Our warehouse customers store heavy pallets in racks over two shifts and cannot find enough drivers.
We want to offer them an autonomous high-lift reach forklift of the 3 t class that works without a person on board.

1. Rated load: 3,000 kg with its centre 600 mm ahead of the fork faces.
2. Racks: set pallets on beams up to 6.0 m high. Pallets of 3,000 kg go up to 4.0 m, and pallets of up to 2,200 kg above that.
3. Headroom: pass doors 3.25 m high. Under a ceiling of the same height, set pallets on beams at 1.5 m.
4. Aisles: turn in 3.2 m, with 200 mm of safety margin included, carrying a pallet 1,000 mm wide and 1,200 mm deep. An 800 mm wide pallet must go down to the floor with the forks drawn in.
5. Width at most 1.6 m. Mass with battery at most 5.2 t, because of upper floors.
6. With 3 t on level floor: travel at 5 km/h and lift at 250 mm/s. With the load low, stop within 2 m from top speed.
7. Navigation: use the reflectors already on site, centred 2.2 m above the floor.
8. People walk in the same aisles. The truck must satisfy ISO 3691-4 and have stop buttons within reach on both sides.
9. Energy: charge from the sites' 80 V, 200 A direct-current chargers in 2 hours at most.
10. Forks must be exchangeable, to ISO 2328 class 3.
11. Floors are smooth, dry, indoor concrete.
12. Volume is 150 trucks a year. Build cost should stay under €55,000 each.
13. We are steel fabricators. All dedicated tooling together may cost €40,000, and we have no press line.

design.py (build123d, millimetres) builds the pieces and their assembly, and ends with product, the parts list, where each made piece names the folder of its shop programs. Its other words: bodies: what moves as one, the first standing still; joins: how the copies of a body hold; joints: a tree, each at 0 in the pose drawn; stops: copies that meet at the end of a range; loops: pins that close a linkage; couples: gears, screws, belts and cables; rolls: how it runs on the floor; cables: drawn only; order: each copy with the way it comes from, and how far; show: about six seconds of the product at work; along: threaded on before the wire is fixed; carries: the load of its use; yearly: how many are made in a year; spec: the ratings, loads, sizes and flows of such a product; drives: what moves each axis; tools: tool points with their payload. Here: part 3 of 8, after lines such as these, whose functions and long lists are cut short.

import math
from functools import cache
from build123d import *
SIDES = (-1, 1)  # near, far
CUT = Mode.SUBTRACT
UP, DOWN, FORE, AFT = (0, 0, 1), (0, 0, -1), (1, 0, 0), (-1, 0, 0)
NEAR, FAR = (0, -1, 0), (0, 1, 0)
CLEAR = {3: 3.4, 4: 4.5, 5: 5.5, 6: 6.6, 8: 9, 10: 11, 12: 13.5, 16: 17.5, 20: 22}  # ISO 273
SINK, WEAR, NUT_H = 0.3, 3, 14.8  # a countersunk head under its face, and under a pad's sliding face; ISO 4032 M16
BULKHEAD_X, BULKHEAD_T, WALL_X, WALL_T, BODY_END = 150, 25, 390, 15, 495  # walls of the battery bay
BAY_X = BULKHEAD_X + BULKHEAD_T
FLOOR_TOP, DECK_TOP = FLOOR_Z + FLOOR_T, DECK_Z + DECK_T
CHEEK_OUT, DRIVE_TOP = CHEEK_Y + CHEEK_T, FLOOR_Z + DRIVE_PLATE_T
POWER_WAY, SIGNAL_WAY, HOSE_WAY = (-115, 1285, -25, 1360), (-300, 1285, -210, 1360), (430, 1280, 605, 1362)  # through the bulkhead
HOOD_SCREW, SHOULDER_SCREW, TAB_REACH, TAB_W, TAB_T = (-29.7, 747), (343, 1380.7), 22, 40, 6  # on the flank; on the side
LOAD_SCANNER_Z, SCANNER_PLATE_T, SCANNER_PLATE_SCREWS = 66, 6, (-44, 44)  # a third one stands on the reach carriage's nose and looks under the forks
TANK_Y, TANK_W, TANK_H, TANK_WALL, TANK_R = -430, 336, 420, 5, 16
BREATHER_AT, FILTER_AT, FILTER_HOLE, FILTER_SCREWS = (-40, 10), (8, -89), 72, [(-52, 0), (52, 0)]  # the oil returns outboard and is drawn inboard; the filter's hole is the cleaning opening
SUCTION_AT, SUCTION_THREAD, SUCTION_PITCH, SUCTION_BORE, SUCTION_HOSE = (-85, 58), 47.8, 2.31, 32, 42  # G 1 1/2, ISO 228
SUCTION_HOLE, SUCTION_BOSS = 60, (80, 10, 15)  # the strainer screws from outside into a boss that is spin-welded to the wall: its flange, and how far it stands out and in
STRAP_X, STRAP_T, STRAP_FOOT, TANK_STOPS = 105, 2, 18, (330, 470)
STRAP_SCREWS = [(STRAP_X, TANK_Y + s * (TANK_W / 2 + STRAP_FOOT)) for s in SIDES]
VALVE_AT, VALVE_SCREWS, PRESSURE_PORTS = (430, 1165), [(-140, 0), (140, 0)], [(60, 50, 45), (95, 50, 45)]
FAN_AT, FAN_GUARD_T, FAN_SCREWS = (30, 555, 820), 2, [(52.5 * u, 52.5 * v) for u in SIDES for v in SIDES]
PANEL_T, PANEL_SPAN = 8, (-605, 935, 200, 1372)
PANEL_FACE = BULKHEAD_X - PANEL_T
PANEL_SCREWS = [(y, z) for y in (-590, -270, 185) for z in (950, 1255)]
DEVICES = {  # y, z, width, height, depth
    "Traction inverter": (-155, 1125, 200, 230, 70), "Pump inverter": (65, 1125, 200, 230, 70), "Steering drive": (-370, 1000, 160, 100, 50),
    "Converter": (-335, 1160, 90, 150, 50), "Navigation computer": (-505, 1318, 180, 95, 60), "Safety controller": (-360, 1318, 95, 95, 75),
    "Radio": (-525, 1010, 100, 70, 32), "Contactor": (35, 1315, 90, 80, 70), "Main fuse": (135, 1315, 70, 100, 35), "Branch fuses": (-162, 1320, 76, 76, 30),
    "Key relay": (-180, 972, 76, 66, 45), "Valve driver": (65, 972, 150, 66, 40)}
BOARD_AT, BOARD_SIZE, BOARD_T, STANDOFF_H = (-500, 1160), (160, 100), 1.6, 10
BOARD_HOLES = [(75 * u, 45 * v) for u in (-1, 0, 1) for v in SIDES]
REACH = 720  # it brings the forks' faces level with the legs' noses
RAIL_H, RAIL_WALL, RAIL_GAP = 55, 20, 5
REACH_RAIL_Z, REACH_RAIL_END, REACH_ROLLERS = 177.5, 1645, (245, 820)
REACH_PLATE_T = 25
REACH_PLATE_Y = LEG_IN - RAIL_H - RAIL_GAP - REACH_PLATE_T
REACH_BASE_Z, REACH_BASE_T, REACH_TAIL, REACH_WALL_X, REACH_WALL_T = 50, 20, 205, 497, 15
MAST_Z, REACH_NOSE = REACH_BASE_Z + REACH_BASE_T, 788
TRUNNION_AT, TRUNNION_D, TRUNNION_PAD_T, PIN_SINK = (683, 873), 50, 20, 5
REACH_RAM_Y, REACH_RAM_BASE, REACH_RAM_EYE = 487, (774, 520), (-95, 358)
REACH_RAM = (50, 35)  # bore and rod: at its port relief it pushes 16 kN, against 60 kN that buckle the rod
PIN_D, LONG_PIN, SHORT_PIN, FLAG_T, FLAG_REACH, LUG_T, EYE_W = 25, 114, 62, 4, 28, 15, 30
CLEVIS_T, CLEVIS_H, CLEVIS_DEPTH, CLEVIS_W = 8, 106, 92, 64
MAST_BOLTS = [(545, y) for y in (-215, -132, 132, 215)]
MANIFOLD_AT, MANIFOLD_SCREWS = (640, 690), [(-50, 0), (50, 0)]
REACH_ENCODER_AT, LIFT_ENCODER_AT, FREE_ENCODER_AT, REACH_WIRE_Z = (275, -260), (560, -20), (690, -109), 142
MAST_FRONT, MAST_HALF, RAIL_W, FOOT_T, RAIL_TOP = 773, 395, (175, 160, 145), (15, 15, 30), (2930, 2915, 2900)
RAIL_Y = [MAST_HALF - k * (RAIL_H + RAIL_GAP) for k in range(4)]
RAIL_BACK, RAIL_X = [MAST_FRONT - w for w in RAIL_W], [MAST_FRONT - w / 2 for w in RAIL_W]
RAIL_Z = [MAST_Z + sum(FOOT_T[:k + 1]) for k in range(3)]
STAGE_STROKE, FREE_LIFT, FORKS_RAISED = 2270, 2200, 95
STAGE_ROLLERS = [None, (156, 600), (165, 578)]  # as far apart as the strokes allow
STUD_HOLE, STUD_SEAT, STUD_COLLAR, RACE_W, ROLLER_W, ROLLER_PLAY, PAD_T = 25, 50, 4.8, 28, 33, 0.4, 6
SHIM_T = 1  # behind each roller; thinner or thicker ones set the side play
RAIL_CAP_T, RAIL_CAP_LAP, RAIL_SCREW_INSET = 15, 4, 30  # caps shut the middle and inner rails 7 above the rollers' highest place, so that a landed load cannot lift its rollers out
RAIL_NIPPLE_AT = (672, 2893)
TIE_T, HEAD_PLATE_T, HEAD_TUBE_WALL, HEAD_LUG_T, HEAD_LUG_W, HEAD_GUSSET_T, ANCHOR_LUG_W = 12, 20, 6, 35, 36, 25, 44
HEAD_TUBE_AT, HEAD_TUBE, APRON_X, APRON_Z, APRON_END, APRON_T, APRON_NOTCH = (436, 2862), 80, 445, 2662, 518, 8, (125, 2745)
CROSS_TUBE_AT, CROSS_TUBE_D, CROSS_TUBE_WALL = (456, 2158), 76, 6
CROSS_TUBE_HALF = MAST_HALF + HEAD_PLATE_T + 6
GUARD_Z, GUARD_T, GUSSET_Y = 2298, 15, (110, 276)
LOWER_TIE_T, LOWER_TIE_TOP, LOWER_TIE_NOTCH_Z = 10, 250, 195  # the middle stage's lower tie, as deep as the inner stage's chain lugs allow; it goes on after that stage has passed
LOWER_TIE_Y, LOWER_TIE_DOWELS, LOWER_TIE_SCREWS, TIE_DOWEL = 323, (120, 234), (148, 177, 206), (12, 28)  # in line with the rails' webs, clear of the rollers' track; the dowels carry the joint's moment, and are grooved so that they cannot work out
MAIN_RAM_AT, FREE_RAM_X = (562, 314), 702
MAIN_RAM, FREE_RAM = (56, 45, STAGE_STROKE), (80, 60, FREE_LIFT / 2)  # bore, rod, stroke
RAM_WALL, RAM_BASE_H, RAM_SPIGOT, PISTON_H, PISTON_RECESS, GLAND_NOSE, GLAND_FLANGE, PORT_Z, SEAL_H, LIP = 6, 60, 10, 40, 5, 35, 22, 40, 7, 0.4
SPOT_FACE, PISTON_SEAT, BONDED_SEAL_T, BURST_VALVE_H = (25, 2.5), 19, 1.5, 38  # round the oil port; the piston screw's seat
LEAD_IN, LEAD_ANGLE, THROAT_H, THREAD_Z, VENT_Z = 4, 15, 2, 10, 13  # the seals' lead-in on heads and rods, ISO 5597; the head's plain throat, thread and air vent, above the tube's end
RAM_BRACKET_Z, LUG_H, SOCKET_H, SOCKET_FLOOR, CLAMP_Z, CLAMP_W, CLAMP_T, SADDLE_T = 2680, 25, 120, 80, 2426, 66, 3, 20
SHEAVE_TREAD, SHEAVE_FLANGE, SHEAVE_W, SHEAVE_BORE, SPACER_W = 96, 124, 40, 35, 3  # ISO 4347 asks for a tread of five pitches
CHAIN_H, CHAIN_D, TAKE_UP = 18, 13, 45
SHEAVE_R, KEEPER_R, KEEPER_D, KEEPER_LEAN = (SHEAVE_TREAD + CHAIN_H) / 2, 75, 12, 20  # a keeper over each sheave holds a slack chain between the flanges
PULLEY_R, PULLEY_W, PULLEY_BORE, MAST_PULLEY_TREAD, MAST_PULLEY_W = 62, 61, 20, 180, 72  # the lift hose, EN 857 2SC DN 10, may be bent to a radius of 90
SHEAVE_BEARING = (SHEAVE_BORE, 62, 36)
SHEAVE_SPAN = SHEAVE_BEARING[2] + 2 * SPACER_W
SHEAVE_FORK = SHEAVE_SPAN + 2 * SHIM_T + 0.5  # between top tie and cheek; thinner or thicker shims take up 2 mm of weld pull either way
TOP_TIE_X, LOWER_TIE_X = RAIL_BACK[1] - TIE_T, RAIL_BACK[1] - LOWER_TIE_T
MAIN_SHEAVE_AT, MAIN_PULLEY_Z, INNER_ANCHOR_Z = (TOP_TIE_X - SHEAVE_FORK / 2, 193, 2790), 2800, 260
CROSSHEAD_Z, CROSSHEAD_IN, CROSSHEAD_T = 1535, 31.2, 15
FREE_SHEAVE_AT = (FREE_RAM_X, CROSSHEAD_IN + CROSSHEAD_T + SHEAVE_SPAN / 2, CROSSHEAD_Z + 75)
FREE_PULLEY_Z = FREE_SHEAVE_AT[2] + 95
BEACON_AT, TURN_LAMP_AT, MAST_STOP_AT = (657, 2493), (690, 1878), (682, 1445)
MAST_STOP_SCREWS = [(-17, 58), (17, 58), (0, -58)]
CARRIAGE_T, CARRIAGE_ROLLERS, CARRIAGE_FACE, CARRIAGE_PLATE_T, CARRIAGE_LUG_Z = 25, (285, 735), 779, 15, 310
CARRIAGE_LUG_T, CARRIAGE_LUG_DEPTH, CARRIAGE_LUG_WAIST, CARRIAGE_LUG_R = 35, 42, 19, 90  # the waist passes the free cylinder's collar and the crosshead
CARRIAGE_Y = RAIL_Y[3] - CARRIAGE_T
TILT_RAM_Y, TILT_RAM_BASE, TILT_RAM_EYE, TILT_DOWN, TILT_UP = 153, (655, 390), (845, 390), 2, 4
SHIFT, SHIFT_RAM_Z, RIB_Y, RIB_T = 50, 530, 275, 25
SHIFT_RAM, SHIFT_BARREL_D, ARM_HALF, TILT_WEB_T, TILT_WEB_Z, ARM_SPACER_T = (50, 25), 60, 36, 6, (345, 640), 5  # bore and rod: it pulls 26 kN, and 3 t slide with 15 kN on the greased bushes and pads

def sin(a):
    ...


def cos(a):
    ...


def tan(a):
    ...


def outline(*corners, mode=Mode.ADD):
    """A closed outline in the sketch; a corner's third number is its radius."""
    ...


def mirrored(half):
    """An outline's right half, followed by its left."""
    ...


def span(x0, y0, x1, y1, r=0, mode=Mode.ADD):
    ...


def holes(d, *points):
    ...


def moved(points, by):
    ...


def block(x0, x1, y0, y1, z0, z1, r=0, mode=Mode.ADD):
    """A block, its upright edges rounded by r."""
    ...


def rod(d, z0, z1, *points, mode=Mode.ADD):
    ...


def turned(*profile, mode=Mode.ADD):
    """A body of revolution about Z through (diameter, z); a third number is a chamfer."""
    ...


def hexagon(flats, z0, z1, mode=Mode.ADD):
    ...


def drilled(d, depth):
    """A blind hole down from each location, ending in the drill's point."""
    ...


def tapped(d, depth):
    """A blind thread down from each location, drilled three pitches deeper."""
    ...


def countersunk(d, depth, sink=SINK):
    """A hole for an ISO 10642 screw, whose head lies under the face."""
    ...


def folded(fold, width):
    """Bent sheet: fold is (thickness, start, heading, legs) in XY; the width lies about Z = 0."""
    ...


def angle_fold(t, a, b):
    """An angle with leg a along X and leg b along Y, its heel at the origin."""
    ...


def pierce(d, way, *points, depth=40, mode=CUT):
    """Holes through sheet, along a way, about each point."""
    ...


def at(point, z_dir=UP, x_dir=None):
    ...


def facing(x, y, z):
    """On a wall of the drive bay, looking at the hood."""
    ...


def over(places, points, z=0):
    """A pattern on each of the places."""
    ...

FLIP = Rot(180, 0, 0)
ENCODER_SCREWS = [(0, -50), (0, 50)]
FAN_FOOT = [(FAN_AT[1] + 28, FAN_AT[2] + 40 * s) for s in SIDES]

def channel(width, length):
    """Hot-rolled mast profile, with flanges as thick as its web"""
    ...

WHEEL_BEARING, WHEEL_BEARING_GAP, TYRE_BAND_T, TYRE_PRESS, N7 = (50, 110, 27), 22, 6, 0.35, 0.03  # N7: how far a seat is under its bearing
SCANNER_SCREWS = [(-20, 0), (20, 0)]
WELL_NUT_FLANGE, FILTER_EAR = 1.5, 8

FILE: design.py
@cache
def make_return_filter():
    """Its outlet pipe ends under the lowest oil level."""
    with BuildPart() as p:
        turned((0, 55 - TANK_H), (28, 55 - TANK_H), (28, -230), (FILTER_HOLE - 2, -230, 4), (FILTER_HOLE - 2, 0), (84, 0), (84, 55, 5), (0, 55))
        block(-63, 63, -12, 12, WELL_NUT_FLANGE, WELL_NUT_FLANGE + FILTER_EAR, 8)
        pierce(28, FAR, (0, 45, 30), depth=30, mode=Mode.ADD)
        hexagon(24, 55, 66)
        rod(CLEAR[6], 0, WELL_NUT_FLANGE + FILTER_EAR, *FILTER_SCREWS, mode=CUT)
    return p.part


@cache
def make_suction_fitting():
    with BuildPart() as p:
        turned((0, -110), (44, -110, 2), (44, -25), (SUCTION_THREAD, -25, 1), (SUCTION_THREAD, 0), (66, 0), (66, 3), (SUCTION_HOSE, 3), (SUCTION_HOSE, 55), (0, 55))
        hexagon(55, 3, 28)
        with Locations(at((0, -27.5, 16), NEAR)):
            hexagon(14, 0, 7)  # drain plug
        rod(SUCTION_BORE, -110, 55, mode=CUT)
    return p.part


@cache
def make_suction_boss():
    flange, outside, inside = SUCTION_BOSS
    with BuildPart() as p:
        turned((SUCTION_THREAD, -inside), (SUCTION_HOLE - 0.4, -inside, 1), (SUCTION_HOLE - 0.4, 0), (flange, 0), (flange, outside, 1), (SUCTION_THREAD, outside))
    return p.part


@cache
def make_tank_stop():
    with BuildPart() as p:
        with BuildSketch():
            outline(*mirrored([(40, 0), (30, 50, 8)]))
        extrude(amount=TAB_T)
    return p.part


STRAP_TOE, STRAP_LEG = STRAP_FOOT + 6, TANK_H - TANK_R - 5
STRAP_FOLD = (STRAP_T, (-TANK_W / 2 - STRAP_TOE - 5, 0), 0, [STRAP_TOE, (90, 3), STRAP_LEG, (-90, TANK_R), TANK_W - 2 * TANK_R, (-90, TANK_R), STRAP_LEG - (DRIVE_TOP - FLOOR_TOP), (90, 3), STRAP_TOE])


@cache
def make_tank_strap():
    with BuildPart() as p:
        folded(STRAP_FOLD, 40)
        pierce(CLEAR[8], FAR, *((y - TANK_Y, 0, 0) for _, y in STRAP_SCREWS))
    return p.part


@cache
def make_valve_block():
    with BuildPart() as p:
        block(-155, 155, -25, 25, 0, 12, 4)
        block(-122, 122, -50, 50, 0, 85)
        with GridLocations(58, 1, 4, 1):
            block(-22, 22, -22, 22, 85, 140, 8)  # proportional solenoids
            rod(18, 140, 150)
        with Locations(at((60, -50, 45), NEAR)):
            hexagon(24, 0, 22)  # relief valve
        rod(CLEAR[8], 0, 12, *VALVE_SCREWS, mode=CUT)
        with Locations(*(at(q, FAR) for q in PRESSURE_PORTS)):
            rod(10, -14, 0, mode=CUT)
    return p.part


@cache
def make_pressure_sensor():
    with BuildPart() as p:
        turned((0, -10), (10, -10, 1), (10, 0), (20, 0), (20, 45, 1), (12, 45), (12, 58), (0, 58))
        hexagon(22, 0, 10)
    return p.part


# ================================================================ Electrics

def device_screws(name):
    y, z, w, h, _ = DEVICES[name]
    return [(u * (w / 2 - 8), v * (h / 2 - 8)) for u in SIDES for v in SIDES if "inverter" in name or u == v]


def device_place(name):
    return facing(PANEL_FACE, *DEVICES[name][:2])


def device(name, r=5):
    """A case on its mounting flange."""
    _, _, w, h, d = DEVICES[name]
    block(-w / 2, w / 2, -h / 2, h / 2, 0, 5, 4)
    block(-w / 2, w / 2, 16 - h / 2, h / 2 - 16, 5, d, r)
    rod(CLEAR[5], 0, 5, *device_screws(name), mode=CUT)
    return w, h, d


@cache
def make_panel():
    with BuildPart() as p:
        with BuildSketch():
            span(-PANEL_SPAN[2], PANEL_SPAN[1], -PANEL_SPAN[0], PANEL_SPAN[3], 8)
            for y0, z0, y1, z1 in (POWER_WAY, SIGNAL_WAY):
                span(-y1, z0, -y0, z1, 15, CUT)
            holes(CLEAR[8], *((-y, z) for y, z in PANEL_SCREWS))
            for name, (y, z, *_) in DEVICES.items():
                holes(5, *moved(device_screws(name), (-y, z)))
            holes(3, *moved(BOARD_HOLES, (-BOARD_AT[0], BOARD_AT[1])))
        extrude(amount=PANEL_T)
    return p.part


INVERTER_POSTS = {"B+": (-35, 75), "B-": (35, 75), "U": (-50, -75), "V": (0, -75), "W": (50, -75)}


@cache
def make_inverter():
    with BuildPart() as p:
        w, h, d = device("Traction inverter", 12)
        rod(18, d, d + 12, *INVERTER_POSTS.values())
        block(55, 85, -25, 25, d, d + 14, 3)  # keyed signal plug
        with GridLocations(16, 1, 7, 1):
            block(-18, -14, -40, 40, d, d + 3)
    return p.part


@cache
def make_steering_drive():
    with BuildPart() as p:
        w, h, d = device("Steering drive")
        with GridLocations(50, 1, 3, 1):
            block(-18, 18, -10, 10, d, d + 10, 2)
    return p.part


@cache
def make_converter():
    with BuildPart() as p:
        w, h, d = device("Converter")
        with GridLocations(12, 1, 7, 1):
            block(-2, 2, -32, 32, d - 10, d, mode=CUT)
        with GridLocations(1, 92, 1, 2):
            block(-25, 25, -8, 8, d, d + 10, 2)
    return p.part


@cache
def make_navigation_computer():
    with BuildPart() as p:
        w, h, d = device("Navigation computer")
        with GridLocations(10, 1, 16, 1):
            block(-2, 2, 0, h, d - 10, d, mode=CUT)
        with GridLocations(32, 1, 5, 1):
            rod(14, d, d + 10, (0, -16))
    return p.part


@cache
def make_safety_controller():
    with BuildPart() as p:
        w, h, d = device("Safety controller", 2)
        with GridLocations(22, 40, 4, 2):
            block(-9, 9, -7, 7, d, d + 10)
    return p.part


@cache
def make_radio():
    with BuildPart() as p:
        w, h, d = device("Radio")
        rod(12, d, d + 10, (-25, 0), (25, 0))
    return p.part


@cache
def make_contactor():
    with BuildPart() as p:
        w, h, d = device("Contactor", 14)
        rod(16, d, d + 12, (-25, 0), (25, 0))
    return p.part


@cache
def make_main_fuse():
    with BuildPart() as p:
        w, h, d = device("Main fuse")
        block(-11, 11, -16, 16, d, d + 8)
        rod(16, d, d + 12, (0, -24), (0, 24))
    return p.part


BRANCH_POSTS = {f"{name} {end}": (u, v) for name, v in (("steering", 14), ("converter", 0), ("key", -14)) for end, u in (("in", -20), ("out", 20))}
RELAY_POSTS = {"in": (-24, 6), "out": (24, 6), "coil+": (-8, -9), "coil-": (8, -9)}


@cache
def make_branch_fuses():
    with BuildPart() as p:
        w, h, d = device("Branch fuses", 3)
        with GridLocations(1, 14, 1, 3):
            block(-10, 10, -5, 5, d, d + 7)
        rod(10, d, d + 10, *BRANCH_POSTS.values())
    return p.part


@cache
def make_key_relay():
    with BuildPart() as p:
        w, h, d = device("Key relay", 8)
        rod(10, d, d + 10, *RELAY_POSTS.values())
    return p.part


@cache
def make_valve_driver():
    with BuildPart() as p:
        w, h, d = device("Valve driver")
        with GridLocations(34, 1, 4, 1):
            block(-13, 13, -9, 9, d, d + 10, 2)  # keyed plugs: supply, CAN, shut-off, coils
    return p.part


@cache
def make_edge_liner(way):
    """Rubber edging in one of the ways through the bulkhead."""
    w, h = way[2] - way[0], way[3] - way[1]
    with BuildPart() as p:
        for grow, z0, z1, mode in ((0.3, -BULKHEAD_T, 0, Mode.ADD), (5, 0, 2, Mode.ADD), (-2, -BULKHEAD_T, 2, CUT)):
            block(-w / 2 - grow, w / 2 + grow, -h / 2 - grow, h / 2 + grow, z0, z1, 15 + grow, mode)
    return p.part


@cache
def make_io_board():
    with BuildPart() as p:
        with BuildSketch():
            Rectangle(*BOARD_SIZE)
            holes(3.2, *BOARD_HOLES)
        extrude(amount=BOARD_T)
    return p.part


STANDOFF_M = 3  # both threads, major diameter
STANDOFF_PITCH = 0.5  # thread pitch
STANDOFF_L = STANDOFF_H  # length of the hexagon, the height that it gives
STANDOFF_STUD = 6  # stud length
STANDOFF_AF = 5.5  # width across flats
STANDOFF_DEPTH = 6  # female thread depth


@cache
def make_standoff():
    up, down = (Align.CENTER, Align.CENTER, Align.MIN), (Align.CENTER, Align.CENTER, Align.MAX)
    with BuildPart() as standoff:
        Cylinder(0.59 * STANDOFF_AF, STANDOFF_L, align=up)
        chamfer(standoff.edges().filter_by(GeomType.CIRCLE), 0.08 * STANDOFF_AF)  # turned ends, which cut the hexagon's corners
        with BuildSketch():
            RegularPolygon(STANDOFF_AF / 2, 6, major_radius=False, rotation=30)
        extrude(amount=STANDOFF_L, mode=Mode.INTERSECT)
        with Locations((0, 0, STANDOFF_L)):
            Cylinder(STANDOFF_M / 2, STANDOFF_DEPTH, align=down, mode=Mode.SUBTRACT)  # female thread, at its major diameter
        Cylinder(STANDOFF_M / 2 - 0.65 * STANDOFF_PITCH, 1.5 * STANDOFF_PITCH, align=down)  # undercut
        with Locations((0, 0, -1.5 * STANDOFF_PITCH)):
            Cylinder(STANDOFF_M / 2, STANDOFF_STUD - 1.5 * STANDOFF_PITCH, align=down)  # stud
        chamfer(standoff.edges().group_by(Axis.Z)[0], 0.6 * STANDOFF_PITCH)
    return standoff.part


FAN_FOLD = angle_fold(4, 44, BULKHEAD_X - FAN_AT[0] + 66)


@cache
def make_fan_bracket():
    with BuildPart() as p:
        folded(FAN_FOLD, 132)
        pierce(CLEAR[6], FAR, *((y - FAN_AT[1], 0, z - FAN_AT[2]) for y, z in FAN_FOOT))
        pierce(114, FORE, (0, BULKHEAD_X - FAN_AT[0], 0))
        pierce(4, FORE, *((0, BULKHEAD_X - FAN_AT[0] + u, v) for u, v in FAN_SCREWS))
    return p.part


FAN_S = 120  # side of the square frame
FAN_T = 25  # depth of the frame
FAN_P = 105  # pitch of the four screw holes
FAN_HOLE = 4.3  # screw hole
FAN_FL = 4  # thickness of each of the two flanges
FAN_BORE = 115.6  # air duct's inner diameter
FAN_HUB = 42  # rotor hub's diameter
FAN_BLADES = 7  # blades
FAN_ARMS = 4  # struts that hold the motor
FAN_ARM = 3.4  # depth of the struts
FAN_WIRE = 1.5  # lead's outer diameter


@cache
def make_fan_frame():
    with BuildPart() as frame:
        with BuildSketch(Plane.XY, Plane.XY.offset(FAN_T - FAN_FL)):
            RectangleRounded(FAN_S, FAN_S, (FAN_S - FAN_P) * 0.42)
        extrude(amount=FAN_FL)
        with Locations((0, 0, FAN_T / 2)):
            Cylinder(FAN_S / 2 - 0.2, FAN_T)
            Cylinder(FAN_BORE / 2, FAN_T, mode=Mode.SUBTRACT)
        with Locations((0, 0, FAN_ARM / 2)):
            Cylinder(FAN_HUB / 2, FAN_ARM)  # motor's base, with the circuit board inside
        reach = (FAN_BORE + 1 - FAN_HUB) / 2 + 1
        for k in range(FAN_ARMS):
            with Locations(Location((0, 0, 0), (0, 0, 360 / FAN_ARMS * k - 90)) * Location((FAN_HUB / 2 - 1 + reach / 2, 0, FAN_ARM / 2))):
                Box(reach, 2 * FAN_WIRE + 1.4, FAN_ARM)
        with Locations(*[(x, y, FAN_T / 2) for x in (-FAN_P / 2, FAN_P / 2) for y in (-FAN_P / 2, FAN_P / 2)]):
            Cylinder(FAN_HOLE, FAN_T)  # ribs between the flanges
            Cylinder(FAN_HOLE / 2, FAN_T, mode=Mode.SUBTRACT)
        with Locations((0, -FAN_HUB / 2 + 1 - FAN_S / 2, FAN_WIRE / 2)):
            Box(2 * FAN_WIRE + 0.1, FAN_S, FAN_WIRE + 0.1, mode=Mode.SUBTRACT)  # the leads' channel, out through the flange
    return frame.part


@cache
def make_fan_rotor():
    low, high = FAN_ARM + 0.4, FAN_T - 0.5
    tall, tip = high - low - 0.8, FAN_BORE / 2 - 0.012 * FAN_S - 0.1
    with BuildPart() as blade:
        for r, lean in ((FAN_HUB / 2 - 0.6, 48), (tip + 2, 28)):
            c, s = math.cos(math.radians(lean)), math.sin(math.radians(lean))
            half = tall / s / 2 * 0.94
            with BuildSketch(Plane((r, 0, (low + high) / 2), (0, c, s), (1, 0, 0))):
                with BuildLine():
                    ThreePointArc((-half, 0), (0, half * 0.14 + 0.5 + FAN_S / 150), (half, 0))
                    ThreePointArc((half, 0), (0, half * 0.14), (-half, 0))
                make_face()
        loft()
        with Locations((0, 0, (low + high) / 2)):
            Cylinder(tip, high - low, mode=Mode.INTERSECT)
    with BuildPart() as rotor:
        with Locations((0, 0, (low + high) / 2)):
            Cylinder(FAN_HUB / 2, high - low)
        fillet(rotor.edges().group_by(Axis.Z)[-1], FAN_HUB * 0.04)
        for k in range(FAN_BLADES):
            add(blade.part.rotate(Axis.Z, 360 / FAN_BLADES * k))
    return rotor.part


@cache
def make_fan_leads():
    start, end = -FAN_HUB / 2 + 0.9, -FAN_S / 2 - 12  # the first 12 mm of about 300
    with BuildPart() as leads:
        with Locations(*[Location((x, (start + end) / 2, FAN_WIRE / 2), (90, 0, 0)) for x in (-FAN_WIRE / 2, FAN_WIRE / 2)]):
            Cylinder(FAN_WIRE / 2 - 0.02, start - end)
    return leads.part


@cache
def make_fan_guard():
    with BuildPart() as p:
        with BuildSketch():
            for r in range(58, 10, -9):
                Circle(r)
                Circle(r - 2, mode=CUT)
            for a in (45, -45):
                Rectangle(1.4 * FAN_P, 3, rotation=a)
            with Locations(*FAN_SCREWS):
                Circle(4.5)
            holes(CLEAR[4], *FAN_SCREWS)
        extrude(amount=FAN_GUARD_T)
    return p.part


@cache
def make_horn():
    with BuildPart() as p:
        turned((0, -14), (8, -14), (8, 0), (40, 0), (40, 14), (72, 16), (72, 24), (56, 30), (0, 32))
    return p.part


@cache
def make_wire_encoder():
    with BuildPart() as p:
        block(-22, 22, -60, 60, 0, 5, 4)
        block(-34, 34, -36, 36, 0, 90, 8)
        rod(CLEAR[6], 0, 5, *ENCODER_SCREWS, mode=CUT)
    return p.part


# ================================================================ Bought cylinders, pins, rollers

def ram_eye(x, width, way):
    with Locations(at((x, -width / 2, 0), FAR, FORE)):
        rod(2 * PIN_D, 0, width)
    block(*sorted((x, x + 31 * way)), -EYE_W / 2, EYE_W / 2, -17, 17)
    pierce(PIN_D + 0.1, FAR, (x, 0, 0), depth=width)


def pinned_barrel(bore, shaft, closed, stroke, eye, ports):
    """A welded double-acting cylinder along X from its base pin, with its ports toward +Z."""
    front, od = closed - 41, bore + 12
    with Locations(at((0, 0, 0), FORE, FAR)):
        turned((0, 27), (od, 27, 3), (od, front, 2), (shaft + 0.1, front), (shaft + 0.1, 65 + stroke), (bore, 65 + stroke), (bore, 40), (0, 40))
    rod(22, bore / 2 + 1, od / 2 + 6, *((x, 0) for x in {*ports, front - 22}))
    if ports[1] < front - 22:
        pierce(9, FORE, ((ports[1] + front - 22) / 2, 0, od / 2 + 1), depth=front - 22 - ports[1], mode=Mode.ADD)  # pipe to the rod side
    ram_eye(0, eye, 1)


def pinned_rod(bore, shaft, closed):
    neck = [(shaft, closed - 39), (EYE_W, closed - 37), (EYE_W, closed - 27)] if shaft > EYE_W else [(shaft, closed - 27)]
    with Locations(at((0, 0, 0), FORE, FAR)):
        turned((0, 40), (bore - 0.1, 40), (bore - 0.1, 65), (shaft, 65), *neck, (0, closed - 27))
    ram_eye(closed, EYE_W, -1)


REACH_RAM_WAY = Vector(REACH_RAM_EYE[0] - REACH_RAM_BASE[0], 0, REACH_RAM_EYE[1] - REACH_RAM_BASE[1])
REACH_RAM_CLOSED, TILT_RAM_CLOSED, REACH_PORTS, TILT_PORTS = 880, 176, (48, 80), (48, 113)

@cache
def make_reach_barrel():
    with BuildPart() as p:
        pinned_barrel(*REACH_RAM, REACH_RAM_CLOSED, REACH, CLEVIS_DEPTH - CLEVIS_T - 2, REACH_PORTS)
    return p.part


@cache
def make_reach_rod():
    with BuildPart() as p:
        pinned_rod(*REACH_RAM, REACH_RAM_CLOSED)
    return p.part


@cache
def make_tilt_barrel():
    with BuildPart() as p:
        pinned_barrel(56, 32, TILT_RAM_CLOSED, 38, 72, TILT_PORTS)
    return p.part


@cache
def make_tilt_rod():
    with BuildPart() as p:
        pinned_rod(56, 32, TILT_RAM_CLOSED)
    return p.part


ARM_Y = (TILT_RAM_Y - EYE_W / 2 - 1 - LUG_T, TILT_RAM_Y + EYE_W / 2 + 1)
ARM_OUT, SHIFT_SCREWS = ARM_Y[1] + LUG_T, [(0, -46), (0, 46)]


@cache
def make_shift_barrel():
    (bore, shaft), od = SHIFT_RAM, SHIFT_BARREL_D
    with BuildPart() as p:
        turned((0, -160), (od, -160, 2), (od, 22, 2), (shaft + 0.1, 22), (shaft + 0.1, -20), (bore, -20), (bore, -45 - 2 * SHIFT), (0, -45 - 2 * SHIFT))
        block(-33, 33, -58, 58, 0, 12, 10)
        rod(shaft + 0.1, 0, 12, mode=CUT)
        rod(CLEAR[10], 0, 12, *SHIFT_SCREWS, mode=CUT)
    return p.part


@cache
def make_shift_rod():
    (bore, shaft), end = SHIFT_RAM, RIB_Y - ARM_OUT
    with BuildPart() as p:
        turned((0, -45 - SHIFT), (bore - 0.1, -45 - SHIFT), (bore - 0.1, -20 - SHIFT), (shaft, -20 - SHIFT), (shaft, end), (12, end), (12, end - 24), (0, end - 24))
    return p.part


def pin(length):
    turned((0, -length), (PIN_D - 0.1, -length, 2), (PIN_D - 0.1, FLAG_T, 0.5), (0, FLAG_T))


@cache
def make_long_pin():
    with BuildPart() as p:
        pin(LONG_PIN)
        with Locations((0, 0, FLAG_T)):
            tapped(6, 8)  # for the grease nipple
            drilled(5, 48)
        pierce(3, FORE, (PIN_D / 2, 0, -40), depth=PIN_D)
    return p.part


@cache
def make_short_pin():
    with BuildPart() as p:
        pin(SHORT_PIN)
    return p.part


@cache
def make_pin_flag():
    with BuildPart() as p:
        with BuildSketch():
            Circle(21)
            outline((-18, 10), (18, 10), (0, FLAG_REACH + 17, 8))
            holes(PIN_D + 0.1, (0, 0))
            holes(CLEAR[6], (0, FLAG_REACH))
        extrude(amount=FLAG_T)
    return p.part


PAD_Z = RAIL_GAP + RAIL_H - RAIL_WALL - 0.2 - PAD_T
STUD_TOP = PAD_Z - SHIM_T - 0.2
PAD_BOSS, STUD_MOUTH = (20, 3.5), 19  # a cone under the pad dips into the stud's countersink, so that the screw's head can lie deep
PAD_PROFILE = [(0, -PAD_BOSS[1]), (PAD_BOSS[0] - 2 * PAD_BOSS[1], -PAD_BOSS[1]), (PAD_BOSS[0], 0), (61, 0), (62, 0.5), (62, PAD_T - 1), (60, PAD_T), (0, PAD_T)]


@cache
def make_roller_stud():
    with BuildPart() as p:
        turned((0, -13), (STUD_HOLE - 0.2, -13, 1), (STUD_HOLE - 0.2, 0), (64, 0), (64, STUD_COLLAR, 0.5), (STUD_SEAT - 0.01, STUD_COLLAR), (STUD_SEAT - 0.01, STUD_TOP, 1), (0, STUD_TOP))
        with Locations((0, 0, STUD_TOP)):
            tapped(8, 23)
            turned((0, 0), (STUD_MOUTH, 0), (0, -STUD_MOUTH / 2), mode=CUT)
    return p.part


@cache
def make_shim(bore, od, t):
    with BuildPart() as p:
        turned((bore + 0.1, 0), (od, 0), (od, t), (bore + 0.1, t))
    return p.part


@cache
def make_side_pad():
    with BuildPart() as p:
        turned(*PAD_PROFILE)
        with Locations((0, 0, PAD_T)):
            countersunk(8, PAD_T + PAD_BOSS[1], WEAR)
    return p.part


def race(bore, od, width):
    """The line between a bearing's rings; the rolling elements are drawn as one with the inner ring"""
    d = bore + min(od - bore, 50) * 0.42
    return [(d, 0), (d, 0.25 * width), (d + 0.3 * width, 0.3 * width), (d + 0.3 * width, 0.7 * width), (d, 0.75 * width), (d, width)]


@cache
def make_inner_ring(bore, od, width):
    with BuildPart() as p:
        turned((bore, 0, 0.8), *race(bore, od, width), (bore, width, 0.8))
    return p.part


@cache
def make_outer_ring(bore, od, width, edge=0.8, tread=None):
    """A roller's tread is wider than its race, and stands round the side pad."""
    *track_line, (mouth, _) = [(d + 0.1, z) for d, z in race(bore, od, width)]
    with BuildPart() as p:
        turned((od, 0, edge), *track_line, (mouth, tread or width), (od, tread or width, edge))
    return p.part


# ================================================================ Reach carriage

@cache
def make_reach_side():
    with BuildPart() as p:
        with BuildSketch():
            outline((REACH_TAIL, REACH_BASE_Z), (820, REACH_BASE_Z, 20), (858, 110, 30), (858, 455, 60), (756, 703, 60), (756, 923), (575, 923), (575, 540, 40), (REACH_WALL_X, 450), (REACH_WALL_X, 290, 40), (REACH_TAIL, 290, 20))
            holes(STUD_HOLE, *((x, REACH_RAIL_Z) for x in REACH_ROLLERS))
            holes(TRUNNION_D + 0.2, TRUNNION_AT)
            holes(PIN_D, REACH_RAM_BASE)
            holes(8, *moved(MANIFOLD_SCREWS, MANIFOLD_AT))
            span(690, 378, 765, 428, 20, CUT)  # for the cylinder's hoses
        extrude(amount=REACH_PLATE_T)
    return p.part


@cache
def make_reach_base():
    with BuildPart() as p:
        with BuildSketch():
            span(REACH_TAIL, -REACH_PLATE_Y, REACH_NOSE, REACH_PLATE_Y)
            span(290, -150, 450, 150, 40, CUT)
            holes(16, *MAST_BOLTS)
            holes(6, *moved(ENCODER_SCREWS, REACH_ENCODER_AT))
            holes(32, *((MAIN_RAM_AT[0], s * MAIN_RAM_AT[1]) for s in SIDES))  # a key reaches the main cylinders' foot screws from below
        extrude(amount=REACH_BASE_T)
        with Locations(*(at((REACH_NOSE, y, REACH_BASE_T / 2), FORE) for y in SCANNER_PLATE_SCREWS)):
            tapped(6, 14)
    return p.part


@cache
def make_scanner_plate():
    with BuildPart() as p:
        with BuildSketch():
            span(-55, REACH_BASE_Z, 55, LOAD_SCANNER_Z + 20, 4)
            holes(CLEAR[6], *((y, REACH_BASE_Z + REACH_BASE_T / 2) for y in SCANNER_PLATE_SCREWS))
        extrude(amount=SCANNER_PLATE_T)
        with Locations(*(Pos(u, LOAD_SCANNER_Z) * FLIP for u, _ in SCANNER_SCREWS)):
            countersunk(4, SCANNER_PLATE_T)
    return p.part


@cache
def make_reach_beam():
    with BuildPart() as p:
        with BuildSketch():
            span(-REACH_PLATE_Y, MAST_Z, REACH_PLATE_Y, 260)
            holes(20, (REACH_ENCODER_AT[1], REACH_WIRE_Z))
        extrude(amount=REACH_BASE_T)
    return p.part


@cache
def make_reach_wall():
    with BuildPart() as p:
        with BuildSketch():
            span(-REACH_PLATE_Y, MAST_Z, REACH_PLATE_Y, 440)
            span(-300, 150, 300, 340, 30, CUT)
        extrude(amount=REACH_WALL_T)
    return p.part


CLEVIS_FOLD = (CLEVIS_T, (CLEVIS_H / 2, 0), 90, [CLEVIS_DEPTH - 18, (90, 10), CLEVIS_H - 36, (90, 10), CLEVIS_DEPTH - 18])


@cache
def make_clevis():
    with BuildPart() as p:
        folded(CLEVIS_FOLD, CLEVIS_W)
        pierce(PIN_D, FAR, (0, CLEVIS_DEPTH, 0))
        pierce(6, FAR, (FLAG_REACH, CLEVIS_DEPTH, 0))
    return p.part


@cache
def make_reach_buffer():
    with BuildPart() as p:
        turned((0, -20), (8, -20), (8, 0), (50, 0), (46, REACH_TAIL - BAY_X, 3), (0, REACH_TAIL - BAY_X))
    return p.part


@cache
def make_mast_pin():
    """Its bolt pulls it onto the rail; its head stays clear of the upright."""
    tip = MAST_HALF - REACH_PLATE_Y - REACH_PLATE_T
    with BuildPart() as p:
        turned((CLEAR[12], tip), (TRUNNION_D - 0.1, tip, 2), (TRUNNION_D - 0.1, 1), (60, 1), (60, 10, 1.5), (20, 10), (20, -PIN_SINK), (CLEAR[12], -PIN_SINK))
    return p.part


@cache
def make_pin_cap():
    """It shuts the pin's head over its bolt."""
    with BuildPart() as p:
        turned((0, 7.5), (20.3, 7.5, 0.5), (20.3, 10), (0, 10))
    return p.part


@cache
def make_manifold():
    with BuildPart() as p:
        block(-62, 62, -14, 14, 0, 12, 4)
        block(-38, 38, -40, 40, 0, 176, 3)
        rod(CLEAR[8], 0, 12, *MANIFOLD_SCREWS, mode=CUT)
    return p.part


# ================================================================ Mast

CLAMP_SCREW_Y = 373
RAIL_END_SCREWS = [[(u * (w - RAIL_WALL) / 2, RAIL_SCREW_INSET) for u in SIDES] for w in RAIL_W]
MIDDLE_FOOT_SCREWS = [(RAIL_X[1] + x, s * (RAIL_Y[1] - y)) for s in SIDES for x, y in RAIL_END_SCREWS[1]]
BEACON_FOOT, TURN_LAMP_FOOT = [(-28, 20), (28, 20)], [(-12, -30), (12, -30)]


def mast_rail(stage, side):
    """A rail with its web on Y = 0. The far rail stands turned by half a turn."""
    def web(d, *points):
        pierce(d, FAR, *((-side * (x - RAIL_X[stage]), RAIL_WALL / 2, z - RAIL_Z[stage]) for x, z in points))
    channel(RAIL_W[stage], RAIL_TOP[stage] - RAIL_Z[stage])
    if stage == 1:
        with Locations(*(Pos(x - RAIL_X[1], RAIL_Y[1] - y) * FLIP for x, y in MIDDLE_FOOT_SCREWS[2:])):
            tapped(8, 18)
        back_face = at((side * RAIL_W[1] / 2, RAIL_Y[1] - LOWER_TIE_Y, -RAIL_Z[1]), (side, 0, 0), UP)
        with Locations(*(back_face * Pos(z, 0) for z in LOWER_TIE_SCREWS)):
            tapped(10, 23)
        with Locations(*(back_face * Pos(z, 0) for z in LOWER_TIE_DOWELS)):
            drilled(TIE_DOWEL[0], TIE_DOWEL[1] - LOWER_TIE_T + 2)
    if stage:
        web(STUD_HOLE, *((RAIL_X[stage - 1], z) for z in STAGE_ROLLERS[stage]))
        with Locations(*over([Pos()], RAIL_END_SCREWS[stage], RAIL_TOP[stage] - RAIL_Z[stage])):
            tapped(10, 24)
    else:
        web(12, TRUNNION_AT)
        web(6, *moved(BEACON_FOOT, BEACON_AT), *moved(TURN_LAMP_FOOT, TURN_LAMP_AT), *moved(MAST_STOP_SCREWS, MAST_STOP_AT), RAIL_NIPPLE_AT)
        pierce(8, FORE, *((side * (RAIL_W[0] - RAIL_WALL) / 2, MAST_HALF - CLAMP_SCREW_Y, CLAMP_Z + 17 * s - RAIL_Z[0]) for s in SIDES), depth=RAIL_WALL)


@cache
def make_near_outer_rail():
    with BuildPart() as p:
        mast_rail(0, -1)
    return p.part


@cache
def make_far_outer_rail():
    with BuildPart() as p:
        mast_rail(0, 1)
    return p.part


@cache
def make_near_middle_rail():
    with BuildPart() as p:
        mast_rail(1, -1)
    return p.part


@cache
def make_far_middle_rail():
    with BuildPart() as p:
        mast_rail(1, 1)
    return p.part


@cache
def make_near_inner_rail():
    with BuildPart() as p:
        mast_rail(2, -1)
    return p.part


@cache
def make_far_inner_rail():
    with BuildPart() as p:
        mast_rail(2, 1)
    return p.part


def rail_cap(stage):
    with BuildSketch() as s:
        span(-RAIL_W[stage] / 2 - RAIL_CAP_LAP, 0, RAIL_W[stage] / 2 + RAIL_CAP_LAP, RAIL_H, 3)
    extrude(s.sketch, amount=RAIL_CAP_T)
    with Locations(*over([Pos()], RAIL_END_SCREWS[stage], RAIL_CAP_T)):
        countersunk(10, RAIL_CAP_T)


@cache
def make_stage_stop():
    with BuildPart() as p:
        rail_cap(1)
    return p.part


@cache
def make_carriage_stop():
    with BuildPart() as p:
        rail_cap(2)
    return p.part


@cache
def make_outer_foot():
    with BuildPart() as p:
        with BuildSketch():
            span(REACH_WALL_X + REACH_WALL_T + 10, -MAST_HALF, MAST_FRONT, MAST_HALF)
            holes(CLEAR[16], *MAST_BOLTS)
            holes(6, *moved(ENCODER_SCREWS, LIFT_ENCODER_AT))
        extrude(amount=FOOT_T[0])
        with Locations(*(Pos(MAIN_RAM_AT[0], s * MAIN_RAM_AT[1]) * FLIP for s in SIDES)):
            countersunk(12, FOOT_T[0])
    return p.part


@cache
def make_middle_foot():
    with BuildPart() as p:
        with BuildSketch():
            span(LOWER_TIE_X, -RAIL_Y[1], MAST_FRONT + 4, RAIL_Y[1])
        extrude(amount=FOOT_T[1])
        with Locations(*(Pos(*q) * FLIP for q in MIDDLE_FOOT_SCREWS)):
            countersunk(8, FOOT_T[1])
    return p.part


@cache
def make_lower_tie():
    """Welded to the middle foot as one angle; the free lift's pipe and hoses pass its notch."""
    edge = RAIL_Y[1] + 2
    with BuildPart() as p:
        with BuildSketch():
            span(-edge, RAIL_Z[1], edge, LOWER_TIE_TOP)
            span(FREE_PORT_Y - 25, LOWER_TIE_NOTCH_Z, FREE_PORT_Y + 40, LOWER_TIE_TOP + 30, 20, CUT)
            holes(TIE_DOWEL[0], *((s * LOWER_TIE_Y, z) for s in SIDES for z in LOWER_TIE_DOWELS))
        extrude(amount=LOWER_TIE_T)
        with Locations(*(Pos(s * LOWER_TIE_Y, z) * FLIP for s in SIDES for z in LOWER_TIE_SCREWS)):
            countersunk(10, LOWER_TIE_T)
    return p.part


@cache
def make_inner_foot():
    with BuildPart() as p:
        with BuildSketch():
            span(RAIL_BACK[2] - TIE_T, -RAIL_Y[2], MAST_FRONT, RAIL_Y[2])
            holes(6, *moved(ENCODER_SCREWS, FREE_ENCODER_AT))
        extrude(amount=FOOT_T[2])
        with Locations(Pos(FREE_RAM_X, 0) * FLIP):
            countersunk(12, FOOT_T[2])
    return p.part


@cache
def make_trunnion_pad():
    with BuildPart() as p:
        with BuildSketch():
            span(-70, -90, 70, 48, 10)
            SlotOverall(TRUNNION_D + 3, TRUNNION_D + 0.2, rotation=90, mode=CUT)  # the mast stands on its foot; the pin only holds it upright
        extrude(amount=TRUNNION_PAD_T)
    return p.part


@cache
def make_head_plate():
    with BuildPart() as p:
        with BuildSketch():
            outline((380, 2812, 10), (380, RAIL_TOP[0], 14), (MAST_FRONT - 12, RAIL_TOP[0]), (MAST_FRONT - 12, 2760), (675, APRON_Z), (APRON_X, APRON_Z, 38), (APRON_X, 2744, 20))
            holes(34, RAIL_NIPPLE_AT)
        extrude(amount=HEAD_PLATE_T)
    return p.part


@cache
def make_head_patch():
    with BuildPart() as p:
        with BuildSketch():
            RectangleRounded(72, 76, 6)
        extrude(amount=8)
    return p.part


@cache
def make_head_tube():
    with BuildPart() as p:
        with BuildSketch():
            RectangleRounded(HEAD_TUBE, HEAD_TUBE, 1.5 * HEAD_TUBE_WALL)
            RectangleRounded(HEAD_TUBE - 2 * HEAD_TUBE_WALL, HEAD_TUBE - 2 * HEAD_TUBE_WALL, HEAD_TUBE_WALL / 2, mode=CUT)
        extrude(amount=2 * MAST_HALF)
        pierce(6, FAR, (0, -HEAD_TUBE / 2, 60))  # vent
    return p.part


APRON_FOLD = (APRON_T, (APRON_X, HEAD_TUBE_AT[1] - HEAD_TUBE / 2), -90, [HEAD_TUBE_AT[1] - HEAD_TUBE / 2 - APRON_Z - 30, (90, 30 - APRON_T), APRON_END - APRON_X - 30])


@cache
def make_head_apron():
    with BuildPart() as p:
        folded(APRON_FOLD, 2 * MAST_HALF)
        with Locations(at((APRON_X - 10, 0, 0), FORE, UP)):
            block(-APRON_NOTCH[0], APRON_NOTCH[0], -APRON_NOTCH[1], 60 - APRON_Z, 0, 120, 20, CUT)
    return p.part


@cache
def make_tube_lug():
    x, z = CROSS_TUBE_AT
    with BuildPart() as p:
        with BuildSketch():
            outline(*((x + u, z + v, r) for v, u, r in mirrored([(38, -60, 38), (128, 245, 36), (48, 245, 20), (26, 205, 20)])))
            holes(CROSS_TUBE_D + 0.4, CROSS_TUBE_AT)
        extrude(amount=HEAD_PLATE_T)
    return p.part


@cache
def make_cross_tube():
    with BuildPart() as p:
        with BuildSketch():
            Circle(CROSS_TUBE_D / 2)
            Circle(CROSS_TUBE_D / 2 - CROSS_TUBE_WALL, mode=CUT)
        extrude(amount=2 * CROSS_TUBE_HALF)
        pierce(6, FAR, (0, -CROSS_TUBE_D / 2, 100))  # vent
    return p.part


@cache
def make_tube_cap():
    with BuildPart() as p:
        with BuildSketch():
            Circle(CROSS_TUBE_D / 2 - 2)
        extrude(amount=4)
    return p.part


@cache
def make_hose_guard():
    with BuildPart() as p:
        with BuildSketch():
            outline((668, MAST_HALF), (668, MAST_HALF + 12), (545, MAST_HALF + 32, 40), (412, MAST_HALF + 5, 40), (412, 272, 6), (448, 272, 6), (448, 375, 25), (545, MAST_HALF + 2, 40), (RAIL_BACK[0], MAST_HALF))
        extrude(amount=GUARD_T)
    return p.part


@cache
def make_top_tie():
    with BuildPart() as p:
        with BuildSketch():
            span(-RAIL_Y[1], 2595, RAIL_Y[1], 2880)
            span(-80, 2630, 80, 2700, 25, CUT)
            for s in SIDES:
                span(s * 145, 2615, s * 205, 2668, 15, CUT)
            holes(SHEAVE_BORE + 0.2, *((s * MAIN_SHEAVE_AT[1], MAIN_SHEAVE_AT[2]) for s in SIDES))
            holes(PULLEY_BORE, (0, MAIN_PULLEY_Z))
        extrude(amount=TIE_T)
    return p.part


BRACKET_BACK = APRON_END + 8


@cache
def make_ram_bracket():
    y, front = MAIN_SHEAVE_AT[1], TOP_TIE_X - SHEAVE_FORK
    with BuildPart() as p:
        with BuildSketch():
            outline((BRACKET_BACK, GUSSET_Y[0], 4), (TOP_TIE_X, GUSSET_Y[0]), (TOP_TIE_X, y - 70), (front + 2, y - 70, 8), (front + 2, y + 70, 8), (TOP_TIE_X, y + 70), (TOP_TIE_X, RAIL_Y[1] - 2), (TOP_TIE_X - 14, RAIL_Y[1] + 14), (BRACKET_BACK, RAIL_Y[1] + 14, 15))
            holes(CLEAR[16], MAIN_RAM_AT)
        extrude(amount=LUG_H)
    return p.part


@cache
def make_ram_gusset():
    with BuildPart() as p:
        with BuildSketch():
            outline((0, 0), (0, 150), (-15, 150), (BRACKET_BACK + 5 - TOP_TIE_X, 15), (BRACKET_BACK + 5 - TOP_TIE_X, 0))
        extrude(amount=TIE_T)
    return p.part


SHEAVE_PIN_SCREWS = [(-29, 0), (29, 0)]


@cache
def make_sheave_cheek():
    with BuildPart() as p:
        with BuildSketch():
            outline(*mirrored([(65, RAM_BRACKET_Z + LUG_H - MAIN_SHEAVE_AT[2]), (50, 20, 60), (18, KEEPER_R + 15, 14)]))
            holes(SHEAVE_BORE + 0.2, (0, 0))
            holes(10, (0, KEEPER_R))
            holes(6, *SHEAVE_PIN_SCREWS)
        extrude(amount=TIE_T)
    return p.part


@cache
def make_sheave_pin():
    length = SHEAVE_FORK + 2 * TIE_T
    with BuildPart() as p:
        turned((0, -length), (SHEAVE_BORE - 0.02, -length, 1), (SHEAVE_BORE - 0.02, 0), (74, 0), (74, 6, 1), (0, 6))
        rod(CLEAR[6], 0, 6, *SHEAVE_PIN_SCREWS, mode=CUT)
    return p.part


@cache
def make_sheave():
    _, od, width = SHEAVE_BEARING
    od, w, tread, rim = od - N7, SHEAVE_W / 2, SHEAVE_TREAD, SHEAVE_FLANGE
    with BuildPart() as p:
        turned((od - 8, -w), (rim, -w, 1), (rim, 3.5 - w), (tread, 3.5 - w), (tread, w - 3.5), (rim, w - 3.5), (rim, w, 1), (od, w, 1), (od, -width / 2), (od - 8, -width / 2))
    return p.part


@cache
def make_sheave_spacer():
    with BuildPart() as p:
        with BuildSketch():
            Circle(22.5)
            holes(SHEAVE_BORE + 0.3, (0, 0))
        extrude(amount=SPACER_W)
    return p.part


def pulley(tread, od, width):
    w, bore = width / 2, PULLEY_BORE + 0.1
    turned((bore, -w, 0.5), (od, -w, 1), (od, 4 - w), (tread, 4 - w), (tread, w - 4), (od, w - 4), (od, w, 1), (bore, w, 0.5))


@cache
def make_hose_pulley():
    """For the 9 mm thermoplastic hoses of tilt and side shift, which may be bent to a radius of 35."""
    with BuildPart() as p:
        pulley(2 * PULLEY_R - 9.5, 2 * PULLEY_R + 14, PULLEY_W)
    return p.part


@cache
def make_mast_pulley():
    with BuildPart() as p:
        pulley(MAST_PULLEY_TREAD, MAST_PULLEY_TREAD + 24, MAST_PULLEY_W)
    return p.part


CIRCLIPS = {20: (19, 1.2, 4, 2.6, 2, 4, 3.6), 35: (33, 1.5, 5.6, 3.9, 2.5, 5, 5)}  # DIN 471: groove, thickness, lug height, ring width, hole, lug width, gap


def clip_end(d, z):
    """A shaft's end with a circlip groove from z up."""
    groove, t = CIRCLIPS[d][:2]
    return [(d - 0.04, z), (groove, z), (groove, z + t + 0.1), (d - 0.04, z + t + 0.1), (d - 0.04, z + t + 4, 0.8), (0, z + t + 4)]


def clipped_axle(d, half):
    end = clip_end(d, half)
    turned(*((c[0], -c[1], *c[2:]) for c in end[::-1]), *end)


@cache
def make_pulley_stud():
    with BuildPart() as p:
        turned((0, -10), (PULLEY_BORE - 0.2, -10, 1), (PULLEY_BORE - 0.2, 0), (36, 0), (36, 2), (PULLEY_BORE - 0.04, 2), *clip_end(PULLEY_BORE, MAST_PULLEY_W + 2.6))
    return p.part


CROSSHEAD_OUT = CROSSHEAD_IN + CROSSHEAD_T
PULLEY_GROOVE_Y = CROSSHEAD_OUT + SHIM_T + 0.1  # thinner or thicker shims under the circlips take up the cheeks' rolled thickness
SHEAVE_GROOVE_Y = PULLEY_GROOVE_Y + SHEAVE_SPAN
KEEPER_AT = (FREE_RAM_X - KEEPER_R * sin(KEEPER_LEAN), FREE_SHEAVE_AT[2] + KEEPER_R * cos(KEEPER_LEAN))


@cache
def make_pulley_axle():
    with BuildPart() as p:
        clipped_axle(PULLEY_BORE, PULLEY_GROOVE_Y)
    return p.part


@cache
def make_sheave_axle():
    with BuildPart() as p:
        clipped_axle(SHEAVE_BORE, SHEAVE_GROOVE_Y)
    return p.part


@cache
def make_crosshead_block():
    with BuildPart() as p:
        with BuildSketch():
            Rectangle(70, 2 * CROSSHEAD_IN)
            holes(CLEAR[16], (0, 0))
        extrude(amount=LUG_H)
    return p.part


@cache
def make_crosshead_cheek():
    with BuildPart() as p:
        with BuildSketch():
            outline(*mirrored([(40, 0), (40, FREE_PULLEY_Z - CROSSHEAD_Z + 30, 28)]))
            holes(SHEAVE_BORE + 0.2, (0, FREE_SHEAVE_AT[2] - CROSSHEAD_Z))
            holes(PULLEY_BORE, (0, FREE_PULLEY_Z - CROSSHEAD_Z))
            holes(KEEPER_D + 0.2, (KEEPER_AT[0] - FREE_RAM_X, KEEPER_AT[1] - CROSSHEAD_Z))
        extrude(amount=CROSSHEAD_T)
    return p.part


@cache
def make_chain_keeper():
    with BuildPart() as p:
        rod(KEEPER_D, 0, CROSSHEAD_T + SHEAVE_W)
    return p.part


def anchor_lug(reach, tail, t=LUG_H, width=ANCHOR_LUG_W):
    """Reaches from its welded edge, along X, past a chain anchor."""
    w = width / 2
    with BuildSketch() as s:
        outline((0, -w), (reach + tail, -w, 10), (reach + tail, w, 10), (0, w))
        holes(CLEAR[16], (reach, 0))
    extrude(s.sketch, amount=t)


HEAD_LUG_X, INNER_TIE_X = APRON_X + 30, RAIL_BACK[2] - TIE_T


@cache
def make_head_lug():
    with BuildPart() as p:
        anchor_lug(MAIN_SHEAVE_AT[0] - HEAD_LUG_X, 18, HEAD_LUG_T, HEAD_LUG_W)
    return p.part


@cache
def make_head_gusset():
    """Carries a chain's pull from the apron up into the head tube."""
    back, floor, front, soffit = APRON_X + APRON_T, APRON_Z + APRON_T, HEAD_TUBE_AT[0] + HEAD_TUBE / 2, HEAD_TUBE_AT[1] - HEAD_TUBE / 2
    with BuildPart() as p:
        with BuildSketch():
            outline((back, floor + 22), (HEAD_LUG_X, floor), (APRON_END, floor), (APRON_END, soffit, 40), (front + 15, soffit + 68), (front, soffit + 68), (front, soffit), (back, soffit))
        extrude(amount=HEAD_GUSSET_T)
    return p.part


@cache
def make_inner_lug():
    with BuildPart() as p:
        anchor_lug(INNER_TIE_X - MAIN_SHEAVE_AT[0], 24)
    return p.part


@cache
def make_carriage_lug():
    """Holds both chains, and carries the tilt lugs' pull across to the carriage's sides."""
    with BuildPart() as p:
        with BuildSketch():
            span(0, -CARRIAGE_Y, CARRIAGE_LUG_DEPTH, CARRIAGE_Y)
            holes(2 * CARRIAGE_LUG_R, (CARRIAGE_LUG_WAIST + CARRIAGE_LUG_R, 0))
            holes(CLEAR[16], *((CARRIAGE_FACE - FREE_RAM_X - SHEAVE_R, s * FREE_SHEAVE_AT[1]) for s in SIDES))
        extrude(amount=CARRIAGE_LUG_T)
    return p.part


ANCHOR_BLOCK_Z = TAKE_UP + 15
ANCHOR_EYE_Z = ANCHOR_BLOCK_Z + 36


@cache
def make_chain_anchor():
    with BuildPart() as p:
        rod(16, -LUG_H - 38, ANCHOR_BLOCK_Z)
        block(-13, 13, -9, 9, ANCHOR_BLOCK_Z, ANCHOR_EYE_Z, 2)
    return p.part


FREE_PORT_Y, HOSE_FALL_Y = 62, MAST_PULLEY_TREAD / 2 + 8


@cache
def make_bottom_tie():
    with BuildPart() as p:
        with BuildSketch():
            span(-RAIL_Y[2], RAIL_Z[2], RAIL_Y[2], 400)
            span(FREE_PORT_Y - 25, RAIL_Z[2] + 22, HOSE_FALL_Y + 20, 275, 15, CUT)
        extrude(amount=TIE_T)
    return p.part


@cache
def make_inner_tie():
    with BuildPart() as p:
        with BuildSketch():
            span(-RAIL_Y[2], -60, RAIL_Y[2], 60)
        extrude(amount=TIE_T)
    return p.part


HOSE_ANCHOR_Z, HOSE_LANES = 300, (539.5, 565, 575, 584, 591)  # across the mast pulley: lift hose, two hoses and two leads


@cache
def make_hose_anchor():
    """The lift hose comes down to its near end, the other lines to its far end."""
    back, arm, end, edge = APRON_END + 5, HOSE_LANES[0] + 17, HOSE_FALL_Y + 16, LIFT_ENCODER_AT[1] - 20
    with BuildPart() as p:
        with BuildSketch():
            outline((INNER_TIE_X, edge), (INNER_TIE_X, end), (back, end, 8), (back, -end, 8), (arm, -end, 8), (arm, edge, 12))
            span(HOSE_LANES[1] - 7, HOSE_FALL_Y - 11, HOSE_LANES[-1] + 7, HOSE_FALL_Y + 5, 6, CUT)
            holes(17, (HOSE_LANES[0], -HOSE_FALL_Y))
            holes(8, LIFT_ENCODER_AT)
        extrude(amount=8)
    return p.part


@cache
def make_ram_collar():
    back, y = RAIL_BACK[2] - FREE_RAM_X, FREE_SHEAVE_AT[1]
    with BuildPart() as p:
        with BuildSketch():
            outline(*((c[1], c[0], *c[2:]) for c in mirrored([(y + 15, back), (y + 15, -25, 10), (52, -12, 10)])))
            Circle(FREE_RAM[0] / 2 + RAM_WALL + 8)
            holes(FREE_RAM[0] + 2 * RAM_WALL + 0.6, (0, 0))
            span(back - 1, -26, -30, 26, mode=CUT)
            holes(CLEAR[16], *((-SHEAVE_R, s * y) for s in SIDES))
        extrude(amount=LUG_H)
    return p.part


# ---------------- Lift cylinders: single acting, the same build in two sizes

def gland_z(ram):
    """Where the piston meets the gland, above the cylinder's foot."""
    return RAM_BASE_H + RAM_SPIGOT + PISTON_H + ram[2]


def port_place(ram):
    return at((ram[0] / 2 + RAM_WALL - SPOT_FACE[1], 0, PORT_Z), FORE, UP)


def vent_place(ram):
    """On the head, where no seal passes: the air over the piston breathes here, round the gland's nose."""
    return at((ram[0] / 2 + RAM_WALL + 4, 0, VENT_Z), FORE, UP)


def ram_base(ram):
    od, top = ram[0] + 2 * RAM_WALL, RAM_BASE_H + RAM_SPIGOT
    turned((0, 0), (od, 0, 1), (od, RAM_BASE_H, 2), (ram[0] - 0.2, RAM_BASE_H), (ram[0] - 0.2, top, 1), (0, top))
    with Locations(FLIP):
        tapped(12, 18)
    with Locations((0, 0, top)):
        drilled(10, top - PORT_Z + 5)
    with Locations(port_place(ram)):
        rod(SPOT_FACE[0], 0, SPOT_FACE[1], mode=CUT)
        tapped(18, 13)
        drilled(10, od / 2 - SPOT_FACE[1] - 2)


def ram_tube(ram):
    """Honed tube, H8."""
    with BuildSketch() as s:
        Circle(ram[0] / 2 + RAM_WALL)
        Circle(ram[0] / 2, mode=CUT)
    extrude(s.sketch, amount=gland_z(ram) - RAM_BASE_H)


def ram_head(ram):
    """Threaded 1.5 mm pitch for the gland. A cone from the thread's core closes the piston's seal to the tube's bore."""
    bore, od, thread, mouth = ram[0], ram[0] + 2 * RAM_WALL, ram[0] + 4, THROAT_H + LEAD_IN
    turned((od + 0.1, -5), (od + 8, -5, 1), (od + 8, GLAND_NOSE, 0.5), (thread + 1, GLAND_NOSE, 0.5), (thread + 1, GLAND_THREAD[1]), (thread, GLAND_THREAD[1]), (thread, THREAD_Z), (thread + 1, THREAD_Z), (thread + 1, mouth),
           (round(thread - 1.082 * GLAND_PITCH, 2), mouth), (bore, THROAT_H), (bore, 0), (od + 0.1, 0))
    pierce(5, FORE, vent_place(ram).position, depth=4 * RAM_WALL)


GLAND_THREAD, GLAND_PITCH = (16, GLAND_NOSE - 3.2), 1.5


def ram_gland(ram):
    bore, shaft, _ = ram
    od, top = bore + 2 * RAM_WALL + 8, GLAND_NOSE + GLAND_FLANGE
    turned((shaft + 0.1, 0, 0.5), (bore - 0.3, 0, 1), (bore - 0.3, GLAND_THREAD[0]), (bore + 4, GLAND_THREAD[0], 1), (bore + 4, GLAND_THREAD[1]), (bore + 1, GLAND_THREAD[1]), (bore + 1, GLAND_NOSE), (od, GLAND_NOSE), (od, top, 1.5),
           (shaft + 10, top, 0.5), (shaft + 10, top - 2 * SEAL_H), (shaft + 0.1, top - 2 * SEAL_H))
    with Locations(*(Pos(s * (od / 2 - 5.5), 0, top) for s in SIDES)):
        drilled(4, 8)  # for the pin spanner


PISTON_SEAL_Z, GUIDE_RING_Z, GUIDE_RING_H = 8, 21, 10


def ram_piston(ram):
    """Hollowed underneath, so that the oil reaches it where it rests on the base."""
    bore, shaft, _ = ram
    d = bore - 0.6
    turned((26, 1), (bore - 7, 1), (bore - 7, 0), (d, 0, 1), (d, PISTON_SEAL_Z), (bore - 10, PISTON_SEAL_Z), (bore - 10, PISTON_SEAL_Z + SEAL_H + 0.2), (d, PISTON_SEAL_Z + SEAL_H + 0.2), (d, GUIDE_RING_Z), (bore - 5, GUIDE_RING_Z), (bore - 5, GUIDE_RING_Z + GUIDE_RING_H + 0.2),
           (d, GUIDE_RING_Z + GUIDE_RING_H + 0.2), (d, PISTON_H, 1), (shaft + 0.1, PISTON_H), (shaft + 0.1, PISTON_H - PISTON_RECESS), (CLEAR[16], PISTON_H - PISTON_RECESS), (CLEAR[16], PISTON_SEAT), (26, PISTON_SEAT))


def ram_rod(ram, length):
    turned((0, 0), (ram[1], 0), (ram[1], length - LEAD_IN), (ram[1] - 2 * LEAD_IN * tan(LEAD_ANGLE), length), (0, length))
    with Locations(Pos(0, 0, length), FLIP):
        tapped(16, 32)


PISTON_Z = RAM_BASE_H + RAM_SPIGOT
MAIN_ROD_Z, FREE_ROD_Z = RAIL_Z[0] + PISTON_Z + PISTON_H - PISTON_RECESS, RAIL_Z[2] + FORKS_RAISED / 2 + PISTON_Z + PISTON_H - PISTON_RECESS


@cache
def make_main_base():
    with BuildPart() as p:
        ram_base(MAIN_RAM)
    return p.part


@cache
def make_main_tube():
    with BuildPart() as p:
        ram_tube(MAIN_RAM)
    return p.part
